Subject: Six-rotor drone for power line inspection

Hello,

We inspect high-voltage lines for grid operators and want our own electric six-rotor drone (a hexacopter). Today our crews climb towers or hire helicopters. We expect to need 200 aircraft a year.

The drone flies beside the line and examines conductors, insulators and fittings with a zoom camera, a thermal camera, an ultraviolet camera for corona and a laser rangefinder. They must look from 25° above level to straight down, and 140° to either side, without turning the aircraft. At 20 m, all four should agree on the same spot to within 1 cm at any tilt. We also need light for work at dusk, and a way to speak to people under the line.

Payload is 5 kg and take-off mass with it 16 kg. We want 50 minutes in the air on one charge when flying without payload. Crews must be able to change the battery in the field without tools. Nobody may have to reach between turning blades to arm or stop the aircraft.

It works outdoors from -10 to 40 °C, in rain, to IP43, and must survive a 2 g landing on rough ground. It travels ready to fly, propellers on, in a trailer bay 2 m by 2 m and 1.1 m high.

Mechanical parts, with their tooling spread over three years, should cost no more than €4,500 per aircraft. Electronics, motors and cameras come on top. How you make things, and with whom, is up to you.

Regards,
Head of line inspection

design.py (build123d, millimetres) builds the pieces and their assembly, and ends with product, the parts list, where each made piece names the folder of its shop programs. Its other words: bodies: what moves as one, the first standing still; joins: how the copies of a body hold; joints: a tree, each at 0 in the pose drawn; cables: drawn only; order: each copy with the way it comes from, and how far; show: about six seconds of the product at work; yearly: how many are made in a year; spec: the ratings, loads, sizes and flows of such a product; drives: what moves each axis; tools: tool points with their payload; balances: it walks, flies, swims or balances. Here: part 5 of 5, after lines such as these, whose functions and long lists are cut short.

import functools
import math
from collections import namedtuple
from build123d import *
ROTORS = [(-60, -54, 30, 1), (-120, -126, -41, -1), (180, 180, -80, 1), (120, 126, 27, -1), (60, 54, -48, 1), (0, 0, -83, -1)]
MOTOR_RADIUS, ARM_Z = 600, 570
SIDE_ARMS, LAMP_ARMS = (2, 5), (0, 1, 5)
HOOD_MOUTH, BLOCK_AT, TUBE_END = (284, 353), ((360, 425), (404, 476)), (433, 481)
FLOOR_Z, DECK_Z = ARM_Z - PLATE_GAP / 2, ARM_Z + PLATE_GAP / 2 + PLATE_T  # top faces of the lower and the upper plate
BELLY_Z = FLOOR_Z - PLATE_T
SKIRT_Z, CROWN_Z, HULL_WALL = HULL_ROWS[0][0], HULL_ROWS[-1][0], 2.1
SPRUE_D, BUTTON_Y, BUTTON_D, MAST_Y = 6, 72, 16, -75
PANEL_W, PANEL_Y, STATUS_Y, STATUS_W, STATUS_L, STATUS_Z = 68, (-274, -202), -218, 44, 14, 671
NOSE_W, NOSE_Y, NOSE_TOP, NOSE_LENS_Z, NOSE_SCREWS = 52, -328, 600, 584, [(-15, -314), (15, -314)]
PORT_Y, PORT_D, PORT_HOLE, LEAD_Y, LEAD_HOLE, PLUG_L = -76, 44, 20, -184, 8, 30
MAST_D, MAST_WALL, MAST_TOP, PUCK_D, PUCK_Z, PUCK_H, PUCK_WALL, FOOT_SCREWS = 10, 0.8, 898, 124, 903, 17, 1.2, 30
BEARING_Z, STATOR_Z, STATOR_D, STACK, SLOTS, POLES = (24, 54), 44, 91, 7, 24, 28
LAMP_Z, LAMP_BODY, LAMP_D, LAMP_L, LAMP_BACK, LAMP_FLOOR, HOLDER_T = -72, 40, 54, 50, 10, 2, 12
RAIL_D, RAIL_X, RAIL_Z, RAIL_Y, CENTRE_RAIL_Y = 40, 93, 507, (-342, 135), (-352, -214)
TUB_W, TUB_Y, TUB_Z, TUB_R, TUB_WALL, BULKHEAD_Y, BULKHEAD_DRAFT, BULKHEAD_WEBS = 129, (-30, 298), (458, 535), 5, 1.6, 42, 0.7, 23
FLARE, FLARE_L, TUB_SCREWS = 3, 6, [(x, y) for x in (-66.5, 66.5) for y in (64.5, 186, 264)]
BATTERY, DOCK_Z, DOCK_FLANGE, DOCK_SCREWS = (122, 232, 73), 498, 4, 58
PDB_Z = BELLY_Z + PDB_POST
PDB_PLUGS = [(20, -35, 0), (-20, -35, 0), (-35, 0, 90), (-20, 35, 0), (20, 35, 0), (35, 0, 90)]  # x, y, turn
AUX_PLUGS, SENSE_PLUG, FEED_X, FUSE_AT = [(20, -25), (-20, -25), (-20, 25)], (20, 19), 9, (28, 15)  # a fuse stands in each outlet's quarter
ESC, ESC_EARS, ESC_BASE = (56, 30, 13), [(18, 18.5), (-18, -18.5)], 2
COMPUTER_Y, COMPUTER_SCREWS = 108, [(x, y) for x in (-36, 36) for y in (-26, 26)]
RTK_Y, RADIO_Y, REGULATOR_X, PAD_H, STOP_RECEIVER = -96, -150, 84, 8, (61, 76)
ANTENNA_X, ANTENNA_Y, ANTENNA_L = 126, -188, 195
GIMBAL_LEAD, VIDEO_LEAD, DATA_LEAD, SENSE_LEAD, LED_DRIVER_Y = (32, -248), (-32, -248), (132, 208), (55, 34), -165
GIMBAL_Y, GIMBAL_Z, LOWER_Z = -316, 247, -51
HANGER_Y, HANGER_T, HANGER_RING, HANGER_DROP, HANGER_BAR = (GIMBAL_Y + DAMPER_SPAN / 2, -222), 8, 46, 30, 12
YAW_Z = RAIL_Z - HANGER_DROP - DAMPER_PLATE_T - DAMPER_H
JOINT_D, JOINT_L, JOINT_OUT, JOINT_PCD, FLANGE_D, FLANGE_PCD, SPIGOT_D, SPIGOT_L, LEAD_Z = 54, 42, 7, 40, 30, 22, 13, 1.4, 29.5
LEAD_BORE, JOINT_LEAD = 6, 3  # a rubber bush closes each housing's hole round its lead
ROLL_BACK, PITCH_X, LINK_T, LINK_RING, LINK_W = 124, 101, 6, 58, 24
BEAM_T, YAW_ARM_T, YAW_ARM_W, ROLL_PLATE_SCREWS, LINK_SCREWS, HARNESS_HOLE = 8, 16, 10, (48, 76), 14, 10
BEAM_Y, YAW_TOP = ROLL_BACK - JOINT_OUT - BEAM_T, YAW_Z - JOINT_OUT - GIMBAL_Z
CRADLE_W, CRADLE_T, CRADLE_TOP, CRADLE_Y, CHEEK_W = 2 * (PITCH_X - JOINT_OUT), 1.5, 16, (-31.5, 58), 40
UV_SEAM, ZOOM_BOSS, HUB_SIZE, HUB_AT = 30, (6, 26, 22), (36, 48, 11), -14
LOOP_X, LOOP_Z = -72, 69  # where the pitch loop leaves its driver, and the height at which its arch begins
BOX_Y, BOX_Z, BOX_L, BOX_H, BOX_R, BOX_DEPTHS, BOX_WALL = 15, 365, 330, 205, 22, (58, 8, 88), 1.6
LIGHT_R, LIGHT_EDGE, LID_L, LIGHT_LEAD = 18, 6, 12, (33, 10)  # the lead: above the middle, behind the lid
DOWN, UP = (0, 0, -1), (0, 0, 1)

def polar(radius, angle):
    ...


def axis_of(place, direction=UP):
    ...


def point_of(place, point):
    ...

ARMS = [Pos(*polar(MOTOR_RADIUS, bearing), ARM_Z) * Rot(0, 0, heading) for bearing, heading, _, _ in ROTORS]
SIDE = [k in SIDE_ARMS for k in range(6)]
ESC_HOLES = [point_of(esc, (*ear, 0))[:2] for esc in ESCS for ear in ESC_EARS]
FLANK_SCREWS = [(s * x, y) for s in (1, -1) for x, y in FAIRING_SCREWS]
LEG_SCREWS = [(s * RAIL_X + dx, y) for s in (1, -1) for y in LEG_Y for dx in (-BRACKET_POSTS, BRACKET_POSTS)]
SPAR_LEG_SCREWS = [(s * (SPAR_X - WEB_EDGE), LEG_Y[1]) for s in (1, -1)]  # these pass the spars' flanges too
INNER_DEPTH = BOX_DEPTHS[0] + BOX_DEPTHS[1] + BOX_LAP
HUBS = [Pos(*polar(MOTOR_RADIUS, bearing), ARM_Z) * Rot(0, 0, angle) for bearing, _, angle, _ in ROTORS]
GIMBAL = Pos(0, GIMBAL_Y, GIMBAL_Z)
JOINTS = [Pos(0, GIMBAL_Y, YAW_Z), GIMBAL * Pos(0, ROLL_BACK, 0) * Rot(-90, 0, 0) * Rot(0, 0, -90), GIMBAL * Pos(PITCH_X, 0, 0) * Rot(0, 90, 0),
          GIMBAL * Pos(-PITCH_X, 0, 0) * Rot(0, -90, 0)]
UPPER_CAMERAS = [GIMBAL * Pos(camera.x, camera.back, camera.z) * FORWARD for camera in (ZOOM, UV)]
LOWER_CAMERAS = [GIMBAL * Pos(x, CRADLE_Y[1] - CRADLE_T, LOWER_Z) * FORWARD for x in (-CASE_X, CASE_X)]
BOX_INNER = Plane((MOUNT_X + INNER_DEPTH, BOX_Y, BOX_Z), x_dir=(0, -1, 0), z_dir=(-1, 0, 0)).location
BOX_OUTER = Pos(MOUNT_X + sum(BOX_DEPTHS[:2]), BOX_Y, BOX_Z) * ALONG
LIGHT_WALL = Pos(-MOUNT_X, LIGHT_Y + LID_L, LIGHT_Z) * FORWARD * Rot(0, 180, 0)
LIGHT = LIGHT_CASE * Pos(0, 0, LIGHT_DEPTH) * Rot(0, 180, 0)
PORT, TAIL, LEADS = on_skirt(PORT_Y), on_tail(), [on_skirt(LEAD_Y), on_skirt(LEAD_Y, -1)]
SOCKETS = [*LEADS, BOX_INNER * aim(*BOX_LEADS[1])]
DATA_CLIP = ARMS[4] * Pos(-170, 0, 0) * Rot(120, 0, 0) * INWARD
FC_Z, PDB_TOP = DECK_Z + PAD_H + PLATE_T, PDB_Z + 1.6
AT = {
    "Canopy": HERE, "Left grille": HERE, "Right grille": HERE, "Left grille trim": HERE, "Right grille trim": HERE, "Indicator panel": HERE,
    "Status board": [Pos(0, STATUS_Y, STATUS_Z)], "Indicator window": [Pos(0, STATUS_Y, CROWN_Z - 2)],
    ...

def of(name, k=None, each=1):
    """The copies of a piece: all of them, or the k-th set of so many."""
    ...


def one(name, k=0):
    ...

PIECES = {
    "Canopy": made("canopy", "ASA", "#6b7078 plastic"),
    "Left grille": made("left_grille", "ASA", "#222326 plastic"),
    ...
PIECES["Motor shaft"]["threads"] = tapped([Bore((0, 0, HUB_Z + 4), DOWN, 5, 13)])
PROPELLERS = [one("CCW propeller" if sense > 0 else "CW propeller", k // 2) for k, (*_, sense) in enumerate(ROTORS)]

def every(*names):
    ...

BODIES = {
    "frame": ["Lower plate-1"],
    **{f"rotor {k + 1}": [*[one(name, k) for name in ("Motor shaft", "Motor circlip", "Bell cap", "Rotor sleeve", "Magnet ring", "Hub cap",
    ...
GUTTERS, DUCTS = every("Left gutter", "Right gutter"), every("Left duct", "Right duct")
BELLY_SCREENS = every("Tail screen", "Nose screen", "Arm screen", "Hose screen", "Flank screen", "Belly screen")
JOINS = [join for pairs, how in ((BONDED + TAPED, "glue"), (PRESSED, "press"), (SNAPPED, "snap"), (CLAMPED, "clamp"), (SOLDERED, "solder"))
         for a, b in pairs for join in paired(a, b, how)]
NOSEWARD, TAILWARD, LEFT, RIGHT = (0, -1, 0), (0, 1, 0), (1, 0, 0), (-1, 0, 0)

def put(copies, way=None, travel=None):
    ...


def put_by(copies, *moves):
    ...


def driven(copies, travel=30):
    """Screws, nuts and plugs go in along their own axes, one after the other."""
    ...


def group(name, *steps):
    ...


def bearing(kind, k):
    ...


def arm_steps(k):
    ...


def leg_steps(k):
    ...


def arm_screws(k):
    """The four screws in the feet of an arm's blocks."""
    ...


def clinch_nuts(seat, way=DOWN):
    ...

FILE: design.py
def joint_steps(k):
    back = axis_of(JOINTS[k])
    return [group(f"joint cap {k + 1}", put(one("Joint cap", k)), put(one("Spring shim", k), -back, 15), put(one("Joint spring", k), -back, 15),
                  put(bearing("Joint", 2 * k + 1), -back, 15), put(one("Encoder reader", k), -back, 10)),
            group(f"joint {k + 1}", put(one("Joint housing", k)), put(bearing("Joint", 2 * k), back, 50), put(one("Joint shaft", k), -back, 50),
                  put(one("Joint circlip", k), back, 50), put(one("Rotor hub", k), back, 50), put([one("Joint stator", k), one("Joint rotor", k)], back, 50),
                  put(one("Encoder ring", k), back, 50), *[put("Yaw grip-1", back, 50)] * (k == 0), put(f"@joint cap {k + 1}", back, 20),
                  *driven([*of("Cap screw, thread lock", k, 3), one("Lead bush", k)], 10),
                  put(one("Blanking plug", k - 1) if k else every("Slip ring stator", "Slip ring rotor"), back, 50))]


def upper_camera_steps(k, name, glass, side):
    return [group(f"{name} back", put(f"{name} cover-1"), put(f"{name} camera-1", NOSEWARD, 10), *driven(of("Module screw, thread lock", k, 2))),
            group(f"{name} unit", put(f"{name} case-1"), put(glass, side, 140), put(f"@{name} back", TAILWARD, 140), *driven(of("Cover screw", k, 4)))]


SPAR_SCREWS = [one("Bracket screw", LEG_SCREWS.index(p)) for p in SPAR_LEG_SCREWS]
ORDER = [
    put("Lower plate-1"), clinch_nuts("Lower plate-1"), put(of("Board standoff"), DOWN, 15), put(of("Plate grommet"), UP, 10), put(BELLY_SCREENS, UP, 10),
    *[step for k, web in enumerate(every("Spar", "Cross web"))
      for step in (group(web, put(web), clinch_nuts(web), *driven(of("Web grommet", k, 2), 10)), put("@" + web, UP, 20))], put(of("Web rivet"), DOWN, 15),
    put(every("Link antenna", "Current sensor", "Battery guide"), DOWN, 15), put(of("Antenna nut"), UP, 15),
    put(of("Shell screw")[len(TUB_SCREWS):-len(FLANK_SCREWS)], UP, 20),
    group("nose", put("Nose camera housing-1"), put("Nose camera-1", TAILWARD, 40), put("Nose bezel-1", NOSEWARD, 15)),
    put("@nose", UP, 20), put("Chin fairing-1", DOWN, 20), put(of("Nose screw"), DOWN, 30),
    group("battery bay", put("Lower shell-1"), put("Battery dock-1", UP, 60), *driven(of("Dock screw"), 15), *driven(of("Dock nut"), 10)),
    put("@battery bay", DOWN, 30),
    put(of("Shell screw")[:len(TUB_SCREWS)], UP, 20),
    *[leg_steps(k) for k in range(4)],
    group("hangers", put("Centre rail-1"), put("Rail hanger-2", TAILWARD, 20), put("Rail hanger-1", NOSEWARD, 90), put("Rail end-3", NOSEWARD, 15)),
    *[put(f"@leg {k + 1}", DOWN, 60) for k in range(4)], put([screw for screw in of("Bracket screw") if screw not in SPAR_SCREWS], UP, 20),
    *[put_by(screw, (0, 0, 14), Vector(way) * 20, (0, 0, 50)) for screw, way in zip(SPAR_SCREWS, (RIGHT, LEFT))],
    put_by("@hangers", (0, 0, -250), (0, -250, 0)), put(of("Rail"), NOSEWARD, 500), put(of("Rail end")[:2], NOSEWARD, 15), put(of("Rail plug"), TAILWARD, 15),
    put(of("Skid"), NOSEWARD, 680), *driven(of("Skid bolt"), 40), *driven(of("Skid nut"), 15), *driven(of("Skid cap"), 45),
    group("power board", put("Power board-1"), put(every("Power plug", "Regulator plug", "Sense plug"), UP, 10)), put("@power board", UP, 30),
    put(of("Board screw"), UP, 30),
    put(every("Speed controller", "LED driver"), UP, 30), put(of("Controller screw")[:len(ESC_HOLES)], UP, 20),
    *[step for k, (name, way) in enumerate((("Box bracket-1", LEFT), ("Searchlight bracket-1", RIGHT)))
      for step in (group(name, put(name), clinch_nuts(name)), put_by("@" + name, (0, 0, -4), Vector(way) * 200), put(of("Mount bolt", k, 2), UP, 15))],
    put(every("Left fairing", "Right fairing"), DOWN, 120), put(of("Shell screw")[-len(FLANK_SCREWS):], UP, 20),
    *[step for k in range(6) for step in (*arm_steps(k), put(f"@arm {k + 1}", UP, 200), put(arm_screws(k), UP, 60))],
    group("deck", put("Upper plate-1"), clinch_nuts("Upper plate-1"), put("Computer-1", UP, 10), put(of("Computer screw, thread lock"), DOWN, 15)),
    put("@deck", UP, 100), put(every("Deck screw, thread lock", "Web screw, thread lock"), UP, 20),
    put(every("RTK receiver", "Radio", "Stop receiver", "Payload regulator", "Avionics regulator"), UP, 40),
    group("controller", put("Controller plate-1"), put(of("Gel pad"), UP, 20), put("Flight controller-1", UP, 20)), put("@controller", UP, 40),
    put(of("Controller screw")[len(ESC_HOLES):], UP, 40),
    group("damper plate", put("Damper plate-1"), put(of("Gimbal damper")[0::2], DOWN, 20), put(of("Damper nut"), UP, 20)), put("@damper plate", DOWN, 60),
    put(of("Damper plate screw") + of("Gimbal damper")[1::2], DOWN, 40),
    *[step for k in range(4) for step in joint_steps(k)],
    group("roll joint", put("Roll plate-1"), put("@joint 2", TAILWARD, 20), *driven([*of("Link screw", 0, 4), "Stop buffer-2"]), put("Roll beam-1", NOSEWARD, 20),
          *driven(of("Roll flange screw")),
          put("Pitch driver-1", UP, 20), put("Yaw arm-1", LEFT, 130), *driven(of("Roll plate screw")), put("Roll driver-1", LEFT, 20)),
    group("gimbal", put("Gimbal base-1"), *driven(["Stop buffer-1", "Stop nut-1"]), put("@joint 1", UP, 20), *driven(of("Yaw motor screw")),
          put("Gimbal controller-1", UP, 50),
          put("@roll joint", DOWN, 30), *driven(every("Yaw flange screw", "Harness bush"))),
    put_by("@gimbal", (0, 0, -60), (0, -300, 0)), put(of("Damper screw"), DOWN, 30),
    *[group(f"pitch joint {k + 1}", put(one("Pitch arm", k)), put(f"@joint {k + 3}", way, 20), *driven([*of("Link screw", k + 1, 4), one("Stop buffer", k + 2)]))
      for k, way in enumerate((LEFT, RIGHT))],
    *upper_camera_steps(0, "Zoom", "Zoom window-1", TAILWARD), *upper_camera_steps(1, "UV", "UV filter-1", NOSEWARD),
    group("rangefinder front", put("Rangefinder hood-1"), put("Rangefinder window-1", TAILWARD, 50), put("Rangefinder flange-1", TAILWARD, 10)),
    group("thermal front", put("Lens barrel-1"), put("Thermal window-1", TAILWARD, 70), put("Thermal flange-1", TAILWARD, 10)),
    group("cameras", put("Cradle-1"), clinch_nuts("Cradle-1", TAILWARD), put("@pitch joint 1", LEFT, 30), put("@pitch joint 2", RIGHT, 30),
          *driven(of("Cheek screw, thread lock")), put("@UV unit", UP, 20),
          put("Camera shield-1", RIGHT, 20), put("@Zoom unit", UP, 20), *driven(of("Camera foot screw")), put(every("Rangefinder", "Thermal camera"), NOSEWARD, 130),
          *driven(of("Module screw, thread lock", 1, 4)), put(of("Finned case"), NOSEWARD, 160), put("@rangefinder front", NOSEWARD, 50),
          put("@thermal front", NOSEWARD, 70),
          *driven(every("Case screw", "Tie screw, thread lock")), put("Camera hub-1", TAILWARD, 80)),
    put("@cameras", NOSEWARD, 300), *driven(of("Beam screw")),
    group("panel", put("Indicator panel-1"), put("Status board-1", UP, 20), put("Indicator window-1", UP, 10)),
    *[group(gutter, put(gutter), put(screen, way, 10)) for gutter, screen, way in zip(GUTTERS, of("Gutter screen"), (RIGHT, LEFT))],
    group("canopy", put("Canopy-1"), put("Left grille-1", (1, 0, 1), 20), put("Left grille trim-1", (1, 0, 1), 20), put("Right grille-1", (-1, 0, 1), 20),
          put("Right grille trim-1", (-1, 0, 1), 20), put("@panel", UP, 25), *[put("@" + gutter, DOWN, 150) for gutter in GUTTERS], put(DUCTS, DOWN, 150), put(of("Drain hose"), DOWN, 15),
          put("Hatch gasket-1", UP, 10), *driven([*of("Lead socket")[:2], *of("Socket nut")[:2], "Port bezel-1", "Range sensor-1", "Arming button-1"], 25),
          put("Button nut-2", -axis_of(TAIL), 25)),
    put("@canopy", UP, 170), *driven(every("Hood washer", "Hood screw"), 12),
    group("hatch", put("Hatch-1"), put("Power button-1", UP, 30), put("Button nut-1", DOWN, 30), put("Foot seal-1", UP, 10), put("Mast foot-1", UP, 10),
          put(of("Sealing washer")[-2:], UP, 10), put(of("Foot screw"), UP, 20),
          put(of("Foot nut"), DOWN, 10), put("Mast-1", UP, 30),
          put("Antenna base-1", UP, 40), put("GNSS antenna-1", UP, 15), put("Radome-1", UP, 20)),
    put("@hatch", UP, 40), put(of("Sealing washer")[:-2], UP, 10), put(of("Hatch screw"), UP, 20),
    group("speaker shell", put("Box outer shell-1"), put("Loudspeaker-1", RIGHT, 100), *driven(of("Speaker screw"), 100)),
    group("side box", put("Box inner shell-1"), put("Amplifier-1", LEFT, 90), put("Box band-1", RIGHT, 80), *driven(of("Box insert"), 10),
          *driven(["Case grommet-1", "Lead socket-3", "Socket nut-3"], 15), put("@speaker shell", LEFT, 30),
          *driven(of("Box screw"), 12)),
    put_by("@side box", (60, 0, 0), (0, 0, -80), (600, 0, 0)), *driven(of("Mount screw"), 15),
    group("searchlight front", put("Searchlight bezel-1"), put("Searchlight glass-1", TAILWARD, 15), put("Searchlight reflector-1", TAILWARD, 15),
          put("Searchlight lid-1", TAILWARD, 70)),
    group("searchlight", put("Searchlight housing-1"), put("Searchlight lamp-1", NOSEWARD, 110), *driven(of("Lamp screw")),
          *driven(["Case grommet-2", *of("Light insert")], 10),
          put("@searchlight front", NOSEWARD, 70)),
    put("@searchlight", RIGHT, 60), *driven(of("Light screw"), 15), *driven(of("Lead plug"), 10),
    put("Battery-1", TAILWARD, 270), put("Battery door-1", TAILWARD, 30), *driven(of("Door pin"), 20),
    put(PROPELLERS, UP, 20), put(of("Hub cap"), UP, 20), put(every("Blade screw, thread lock", "Hub screw, thread lock"), UP, 25),
]


# ---------------------------------------------------------------- cables
def cable(d, *points, finish="black rubber", body="frame"):
    """A lead along these points, with its corners rounded. A body's name among the points passes the rest to that body."""
    path = []
    for point in points:
        if isinstance(point, str):
            body = point
        else:
            path.append((body, Vector(point)))
    ways = [(b - a).normalized() for (_, a), (_, b) in zip(path, path[1:])]
    through = [[path[0][0], list(path[0][1]), list(ways[0])]]
    for (on_body, corner), before, after in zip(path[1:], ways, ways[1:]):
        back = 3.2 * d * math.tan(math.radians(before.get_angle(after)) / 2)
        through += [[on_body, list(corner - before * back), list(before)],
                    [on_body, list(corner + after * back), list(after)]] if back > 0.2 else [[on_body, list(corner), list(after)]]
    return {"d": d, "finish": finish, "through": [*through, [path[-1][0], list(path[-1][1]), list(ways[-1])]]}


def local(place, *points):
    return [point_of(place, point) for point in points]


PAIR = ((1, "red rubber"), (-1, "black rubber"))  # plus and minus; the other cables have their cores in one sheath


def rotor_cables(k):
    """A side arm's phase leads pass the spar's grommet; a rear controller's supply and signal pass the cross web's."""
    esc, (x, y, turn) = AT["Speed controller"][k], PDB_PLUGS[k]
    sx, sy = math.copysign(1, x), math.copysign(1, y)
    rise, top = point_of(esc, (-22 if not SIDE[k] else -8, 0, ESC[2])), PDB_TOP + 16
    pin = point_of(esc, (-18, 10 * sx * (-sy if not SIDE[k] else 1), ESC[2]))
    port_y = 10 if SIDE[k] else 22 * sy
    (reach, lift), end = ((18, 20), 11) if SIDE[k] else ((11, 9), 9)
    return [*[cable(4, *local(ARMS[k], (-38, phase, STATOR_Z - 5), (-38, phase, -7), (-300, phase, -7)),
                    *local(esc, (ESC[0] / 2 + reach, phase, lift), (ESC[0] / 2, phase, end))) for phase in (-4.2, 0, 4.2)],
            *[cable(4, *[Vector(p) + Vector(polar(3.6, turn)) * s for p in (rise, (*rise[:2], top + 13), (x, y, top + 13), (x, y, top))], finish=finish)
              for s, finish in PAIR],
            cable(1.6, pin, (*pin[:2], 576), *[(pin[0], 42 * sy, 576)] * (not SIDE[k]), (41 * sx, port_y, 576), (41 * sx, port_y, FC_Z + 10),
                  (22.5 * sx, port_y, FC_Z + 10), finish="white plastic")]


def lamp_cable(i):
    k = LAMP_ARMS[i]
    x, y, _ = ARMS[k].position
    s = -1 if k == 1 else 1
    inside = [(-39, 9 * s, 10), (-50, 9 * s, -4), (-70, 9 * s, -4), (-TUBE_END[0] - 12, 10 * s, 8), *[(-TUBE_END[1] - 16, 0, 5)] * SIDE[k]]
    end = (6 * s * (not SIDE[k]), LED_DRIVER_Y + 10 * SIDE[k])
    return cable(3, (x, y + LAMP_BACK - LAMP_FLOOR, ARM_Z + LAMP_Z), (x, y + 33, ARM_Z + LAMP_Z), (x, y + 33, ARM_Z + 10), *local(ARMS[k], *inside),
                 *[(60, -64, 578)] * SIDE[k], (*end, 578), (*end, FLOOR_Z + 12))


def camera_cable(place, *end):
    """From the middle of a camera's back to the hub."""
    x, y, z = place.position - GIMBAL.position
    return cable(3, *local(GIMBAL, (x, y, z), (x, y + 13, z), *end), body="cradle")


def pitch_loop():
    """An arch from the pitch driver to the camera hub, 235 long. It bends most when the cameras look straight down: on 23, nearly six diameters."""
    start, end = Vector(LOOP_X, BEAM_Y + BEAM_T / 2, LINK_W / 2 + 18), Vector(0, HUB_Y, HUB_TOP)
    rise, fall = (Vector(p.X, p.Y, LOOP_Z) for p in (start, end))
    crown = (rise + fall) / 2 + Vector(UP) * (fall - rise).length / 2
    places = [("roll link", start, UP), ("roll link", rise, UP), ("roll link", crown, (fall - rise).normalized()), ("cradle", fall, DOWN), ("cradle", end, DOWN)]
    return {"d": 4, "finish": "black rubber", "through": [[body, list(GIMBAL.position + point), list(way)] for body, point, way in places]}


LOW_RUN, HIGH_RUN, HUB_Y, HUB_TOP = DECK_Z + 9, FC_Z + 34, CRADLE_Y[1] + 6, HUB_AT + HUB_SIZE[1] / 2
# Supply rails
#   44.4 V, 61 A in hover as drawn and 150 A for seconds (1.8 times the weight): battery with its fuse and output switch, anti-spark dock, two 8 AWG leads, power board,
#     an XT60 and a 12 AWG pair to each 60 A speed controller, three 12 AWG phase leads (43 A peak) in each arm to its motor. The rotors have no encoders or brakes.
#     By the Hall sensor on the plus lead the flight controller holds the sum to 150 A and counts the charge.
#     Three XT30 outlets each have a sand-filled ceramic fuse 5 x 20, T 6.3 A, which breaks 1500 A at 150 V DC. A dead short draws 1400 A at most;
#     the fuse melts in under 0.5 ms, and the pack's protection waits 1 ms, so the rotors keep their supply.
#   5 V, 5 A, avionics regulator: flight controller, and from it the RTK receiver with antenna and compass,
#     the radio with two antennas, the range sensor, the current sensor and the status board.
#   12 V, 9 A of 20, payload regulator: computer with its fan and the nose camera, LED driver (three pod lamps, searchlight), amplifier (loudspeaker).
#   Gimbal, 44.4 V from the third outlet, 2 A and 9 A for a moment: the controller drives the yaw motor and reads its encoder. The slip ring (four ways a pole)
#     and two service loops lead on to the roll driver, the pitch driver (two motors and encoders) and the camera hub, which makes 12 V for the four cameras.
# Signals
#   Ethernet and CAN run from the computer to the gimbal controller and on to the camera hub: video and range come up, pointing commands go down.
#   The computer feeds the radio and the amplifier and talks to the flight controller, which commands the speed controllers and the LED driver.
#   The dock's six signal pins lead to the pack's protection board: common, power button, standby 5 V, stop and a CAN pair.
#     Over that pair the flight controller reads each cell and the thermistor, and turns for home well before the protection would open the output.
#   Power: the button on the hatch works the pack's output switch, and nothing else. A fresh pack starts off.
#     The aircraft comes up disarmed, with no signal to the speed controllers.
#   Arming: the button on the tail, 80 below the blades, goes to the flight controller alone. It only permits; the rotors start from the remote control,
#     10 s later at the soonest, and landing or a loss of power takes the permit away.
#   Stop: the remote control's stop key has a radio of its own. Its receiver, which runs on the standby 5 V,
#     opens the output switch whatever the flight controller does, so nobody reaches between turning blades. A lost link leaves the pack on.
# The leads of the side box and the searchlight unplug outside the canopy, and their sockets' tails inside it.
CABLES = [
    *[lead for k in range(6) for lead in rotor_cables(k)], *[lamp_cable(i) for i in range(len(LAMP_ARMS))],
    *[cable(6.5, (s * FEED_X, BULKHEAD_Y - 12, DOCK_Z), (s * FEED_X, 0, DOCK_Z), (s * FEED_X, 0, PDB_Z), finish=finish) for s, finish in PAIR],
    *[cable(3, (x, y, PDB_TOP + 12), (x, y, 583), (1.9 * x, -11, 583), (1.9 * x, -11, LOW_RUN), (math.copysign(REGULATOR_X - 18, x), -11, LOW_RUN))
      for x, y in AUX_PLUGS[:2]],
    cable(1.6, (FEED_X + 19, 0, BELLY_Z - 8), (SENSE_LEAD[0] - 3, 0, BELLY_Z - 8), (SENSE_LEAD[0] - 1.5, SENSE_LEAD[1], BELLY_Z - 14), (SENSE_LEAD[0] - 1.5, SENSE_LEAD[1], 574),
          (36, 28, 574), (36, 28, FC_Z + 6), (22.5, 28, FC_Z + 6), finish="white plastic"),
    cable(2, (0, BUTTON_Y, CROWN_Z - 22), (0, BUTTON_Y, HIGH_RUN + 8), (38, 40, HIGH_RUN + 8), (38, 40, 582), (SENSE_LEAD[0] + 1.5, SENSE_LEAD[1], 578),
          (SENSE_LEAD[0] + 1.5, SENSE_LEAD[1], 522), (17, 12, 522), (17, 12, DOCK_Z + 6), (17, BULKHEAD_Y - 12, DOCK_Z + 6)),
    cable(2, (52, STOP_RECEIVER[1] - 14, DECK_Z + 6), (52, 50, DECK_Z + 6), (42, 43, DECK_Z + 6), (42, 43, 587), (SENSE_LEAD[0], SENSE_LEAD[1] + 2.2, 582),
          (SENSE_LEAD[0], SENSE_LEAD[1] + 2.2, 528), (-17, 12, 528), (-17, 12, DOCK_Z + 6), (-17, BULKHEAD_Y - 12, DOCK_Z + 6)),
    cable(1.6, (0, BULKHEAD_Y - 12, DOCK_Z + 6), (0, 12, DOCK_Z + 6), (0, 12, 526), *[(SENSE_LEAD[0] + 1, SENSE_LEAD[1] - 2.4, z) for z in (526, 570)],
          (34, 22, 570), (34, 22, FC_Z + 6), (22.5, 22, FC_Z + 6), finish="white plastic"),
    cable(1.6, (-22.5, -28, FC_Z + 6), (-35, -28, FC_Z + 6), (-35, -28, 572), (-10, -70, 572), (-10, LED_DRIVER_Y + 6, 572), (-10, LED_DRIVER_Y + 6, FLOOR_Z + 12),
          finish="white plastic"),
    cable(1.6, (*SENSE_PLUG, PDB_TOP + 8), (*SENSE_PLUG, 574), (36, 16, 574), (36, 16, FC_Z + 6), (22.5, 16, FC_Z + 6), finish="white plastic"),
    cable(3, (18 - REGULATOR_X, 2, LOW_RUN), (-52, 2, LOW_RUN), (-38, 2, FC_Z + 14), (-22.5, 2, FC_Z + 14)),
    cable(3, (-8, -32, FC_Z + 8), (-8, -62, FC_Z + 8), (-8, -68, DECK_Z + 11), (-8, RTK_Y + 20, DECK_Z + 11)),
    cable(3, (8, -32, FC_Z + 14), (8, -114, FC_Z + 14), (8, -122, DECK_Z + 12), (8, RADIO_Y + 22, DECK_Z + 12)),
    cable(3, (0, 32, FC_Z + 8), (0, COMPUTER_Y - 32, FC_Z + 8)),
    cable(3, (REGULATOR_X, 28, LOW_RUN), (REGULATOR_X, COMPUTER_Y - 12, LOW_RUN), (42, COMPUTER_Y - 12, LOW_RUN)),
    cable(3, (REGULATOR_X - 6, -28, LOW_RUN), (REGULATOR_X - 6, -100, LOW_RUN), (74, -124, 584), (40, -140, 584), (8, -150, 584), (8, -150, FLOOR_Z + 12)),
    cable(3, (-14, RTK_Y, DECK_Z + 14), (-14, RTK_Y, 635), (0, MAST_Y, 655), (0, MAST_Y, PUCK_Z + PUCK_WALL)),
    cable(2, *local(TAIL, (0, 0, -22), (0, 0, -45)), (-8, 240, 615), (-8, 150, HIGH_RUN + 8), (-8, 20, HIGH_RUN + 8), (-8, 20, FC_Z + 20)),
    cable(2, (STATUS_W / 2 - 5, STATUS_Y, STATUS_Z), (STATUS_W / 2 - 5, STATUS_Y, HIGH_RUN + 8), (14, -20, HIGH_RUN + 8), (14, -20, FC_Z + 20)),
    cable(3, (0, NOSE_Y + 16, NOSE_LENS_Z), (0, -280, NOSE_LENS_Z), (-12, -250, 612), (-50, -180, 612), (-58, 0, 630), (-58, COMPUTER_Y - 12, LOW_RUN),
          (-42, COMPUTER_Y - 12, LOW_RUN)),
    cable(2, *local(PORT, (0, 0, -16), (0, 0, -36)), (128, -84, ARM_Z), (128, -84, 604), (50, -28, 621), (22.5, -28, 621)),
    *[cable(2, (s * ANTENNA_X, ANTENNA_Y, BELLY_Z + 7), (s * ANTENNA_X, ANTENNA_Y, 559), (s * ANTENNA_X, -160, 564), (s * ANTENNA_X, RADIO_Y, LOW_RUN),
            (s * 30, RADIO_Y, LOW_RUN)) for s in (1, -1)],
    cable(4, (*AUX_PLUGS[2], PDB_TOP + 12), (*AUX_PLUGS[2], 590), (0, -50, 590), (0, -204, 590), (*GIMBAL_LEAD, 580), (*GIMBAL_LEAD, 476),
          (22, GIMBAL_Y + 54, 460), (22, GIMBAL_Y + 54, YAW_Z + 12)),
    cable(4.5, (-42, COMPUTER_Y + 14, LOW_RUN + 10), (-64, COMPUTER_Y + 14, LOW_RUN + 10), (-64, 20, 636), (-46, -180, 624), (*VIDEO_LEAD, 612), (*VIDEO_LEAD, 478),
          (-22, GIMBAL_Y + 54, 461), (-22, GIMBAL_Y + 54, YAW_Z + 12)),
    cable(3, (42, COMPUTER_Y, LOW_RUN + 10), (58, COMPUTER_Y, LOW_RUN + 10), (56, 0, 630), (40, -110, 620), (34, RADIO_Y + 12, 630), (-18, RADIO_Y + 12, 630),
          (-18, RADIO_Y + 12, DECK_Z + 18)),
    cable(4, (REGULATOR_X + 8, -28, LOW_RUN), (REGULATOR_X + 8, -100, LOW_RUN), (90, -136, 578), *local(LEADS[0], (0, 0, -46), (0, 0, -10))),
    cable(4, *local(LEADS[0], (0, 0, PLUG_L), (0, 0, PLUG_L + 14)), (188, -198, 470), (190, -196, 395),
          *local(BOX_INNER, (BOX_L / 2 + 40, 30, 52), (120, 30, 52), (80, -15, 70), (40, -15, 70))),
    cable(4, (42, COMPUTER_Y + 14, LOW_RUN), (70, COMPUTER_Y + 14, LOW_RUN), (106, 150, LOW_RUN), (*DATA_LEAD, LOW_RUN), (*DATA_LEAD, 522), (160, 270, 522),
          *local(DATA_CLIP, (31, 0, 70), (31, 0, 13))),
    cable(4, *local(DATA_CLIP, (38, 0, 0), (62, 0, 0)), (248, 320, 500), (236, 210, 515), *local(SOCKETS[2], (0, 0, PLUG_L + 20), (0, 0, PLUG_L))),
    cable(4, *local(SOCKETS[2], (0, 0, -10), (0, 0, -60)), *local(BOX_INNER, (-80, -15, 70), (-40, -15, 70))),
    cable(3, *local(BOX_INNER, (15, -15, INNER_DEPTH - BOX_WALL - 16), (15, -15, 30)), *local(BOX_OUTER, (0, 0, 30), (0, 0, BOX_DEPTHS[2] - 44))),
    cable(4, (-7, -152, FLOOR_Z + 12), (-7, -152, 584), (-50, -128, 584), (-88, -138, 576), *local(LEADS[1], (0, 0, -46), (0, 0, -10))),
    cable(4, *local(LEADS[1], (0, 0, PLUG_L), (0, 0, PLUG_L + 16)), (-180, -192, 525), *local(LIGHT_WALL, (-30, *LIGHT_LEAD), (17, *LIGHT_LEAD)),
          *local(LIGHT, (44, 6, 56), (41, 0, 42))),
    cable(JOINT_LEAD, *local(JOINTS[0], (0, 22, LEAD_Z), (0, 42, LEAD_Z), (0, 42, 12))),
    *[cable(2.4, *local(JOINTS[0], (s * 22, 40, 12), (s * 22, 40, 30), (s * 20, 24, JOINT_L + 9), (s * 3, 0, JOINT_L + 9), (s * 3, 0, JOINT_L + 1))) for s in (1, -1)],
    cable(4.5, *local(JOINTS[0], (0, 0, 1)), *local(GIMBAL, (0, 0, YAW_TOP - 24), (14, 26, YAW_TOP - 22), (14, 52, YAW_TOP - 4), (13, ROLL_BACK + 8, 122), (13, ROLL_BACK + 8, 86)),
          body="yaw link"),
    cable(JOINT_LEAD, *local(JOINTS[1], (0, 22, LEAD_Z), (0, 40, LEAD_Z)), *local(GIMBAL, (38, ROLL_BACK + 20, 60), (32, ROLL_BACK + 8, 70), (17, ROLL_BACK + 8, 70)), body="yaw link"),
    # The roll loop lies round the motor like a clock spring, well inside the legs
    cable(4.5, *local(GIMBAL, (17, ROLL_BACK + 8, 54), (50, ROLL_BACK + 8, 44), (54, ROLL_BACK + 8, -28), (0, ROLL_BACK + 8, -62)), "roll link",
          *local(GIMBAL, (-54, ROLL_BACK + 8, -28), (-56, ROLL_BACK + 10, 22), (-56, BEAM_Y + BEAM_T - 1, 22)), body="yaw link"),
    cable(JOINT_LEAD, *local(GIMBAL, (PITCH_X + LEAD_Z, 22, 0), (PITCH_X + LEAD_Z, 56, 0), (116, 86, -24), (96, BEAM_Y + 5, -18.5), (-30, BEAM_Y + 5, -18.5),
                    (-44, BEAM_Y + 17, -12), (-46, BEAM_Y + 19, 20), (-46, BEAM_Y + BEAM_T - 1, 20)), body="roll link"),
    cable(JOINT_LEAD, *local(GIMBAL, (-PITCH_X - LEAD_Z, 22, 0), (-PITCH_X - LEAD_Z, 56, 0), (-116, 84, 26), (-96, BEAM_Y + 4, 22), (-78, BEAM_Y + 4, 22)), body="roll link"),
    pitch_loop(),
    *[camera_cable(place, (x, HUB_Y, HUB_TOP + 22), (x, HUB_Y, HUB_TOP)) for place, x in zip(UPPER_CAMERAS, (-12, 13))],
    *[camera_cable(place, (s * 34, HUB_Y, -26), (s * HUB_SIZE[0] / 2, HUB_Y, -26)) for place, s in zip(LOWER_CAMERAS, (-1, 1))],
]

# Hover takes 3200 rpm and 0.93 N m at 16 kg, 3400 rpm and 1.06 N m as drawn. 6000 rpm is the motor's limit;
# in still air the blades take the peak torque at 5100, where the 43 A limit holds them.
ROTOR_DRIVE = {"rated": 1.4, "peak": 2.4, "speed": 6000 * 6}
GIMBAL_DRIVE = {"rated": 0.42, "peak": 1.2, "speed": 90}
GIMBAL_CENTRE = [0, GIMBAL_Y, GIMBAL_Z]


def flying(turns, **gimbal):
    return {**{f"rotor {k + 1}": sense * 360 * turns for k, (*_, sense) in enumerate(ROTORS)}, **{f"gimbal {axis}": angle for axis, angle in gimbal.items()}}


product = {
    "name": "Transmission-line inspection hexacopter drone",
    "yearly": 200,
    "pieces": PIECES,
    "bodies": BODIES,
    "joins": JOINS,
    "joints": [
        *[{"name": f"rotor {k + 1}", "type": "hinge", "on": "frame", "moves": f"rotor {k + 1}", "at": point_of(hub, (0, 0, STATOR_Z)), "axis": UP}
          for k, hub in enumerate(HUBS)],
        # The cameras clear the legs and the yaw arm in every mix of the three ranges. They are balanced, so they need no brakes.
        {"name": "gimbal yaw", "type": "hinge", "on": "frame", "moves": "yaw link", "at": [0, GIMBAL_Y, YAW_Z], "axis": UP, "range": [-160, 160]},
        {"name": "gimbal roll", "type": "hinge", "on": "yaw link", "moves": "roll link", "at": [0, GIMBAL_Y + ROLL_BACK, GIMBAL_Z], "axis": TAILWARD,
         "range": [-40, 40]},
        {"name": "gimbal pitch", "type": "hinge", "on": "roll link", "moves": "cradle", "at": GIMBAL_CENTRE, "axis": LEFT, "range": [-30, 90]},
    ],
    "drives": [
        *[{"joint": f"rotor {k + 1}", "by": [one("Motor stator", k), one("Magnet ring", k)], **ROTOR_DRIVE} for k in range(6)],
        *[{"joint": f"gimbal {axis}", "by": [one("Joint stator", k), one("Joint rotor", k)], **GIMBAL_DRIVE}
          for k, axis in enumerate(("yaw", "roll", "pitch", "pitch"))],
    ],
    # The gimbal, side box and searchlight as drawn are this payload; it is not carried on top of them
    "tools": [{"on": "Rail hanger-1", "at": [0, HANGER_Y[0], RAIL_Z - HANGER_DROP], "payload_kg": 5}],
    "balances": True,
    "cables": CABLES,
    "order": ORDER,
    "show": [{"move": flying(2, pitch=-25), "seconds": 1, "steady": True}, {"light": True, "seconds": 0.2},
             {"move": flying(5, yaw=60, pitch=20), "seconds": 1.4, "steady": True}, {"move": flying(8, yaw=-60, roll=15), "seconds": 1.4, "steady": True},
             {"move": flying(11, yaw=0, roll=-15, pitch=85), "seconds": 1.4, "steady": True}, {"move": flying(13, roll=0, pitch=0), "seconds": 1, "steady": True}],
    # The hull is vented: gutters and ducts drain the slots and grilles, the hatch is sealed, and each unit inside is potted or cased; the power board is varnished
    "spec": {"grams": 16000, "volts": 44.4, "run_hours": 0.83, "ip": 43, "use": "outdoor", "celsius": [-10, 40], "rpm": 3200,
             # A landing at 2 g on each skid, and a rotor's full thrust
             "loads": [*[{"on": skid, "newtons": 180, "way": UP} for skid in of("Skid")], {"on": "Motor base-6", "newtons": 75, "way": UP}]},
}
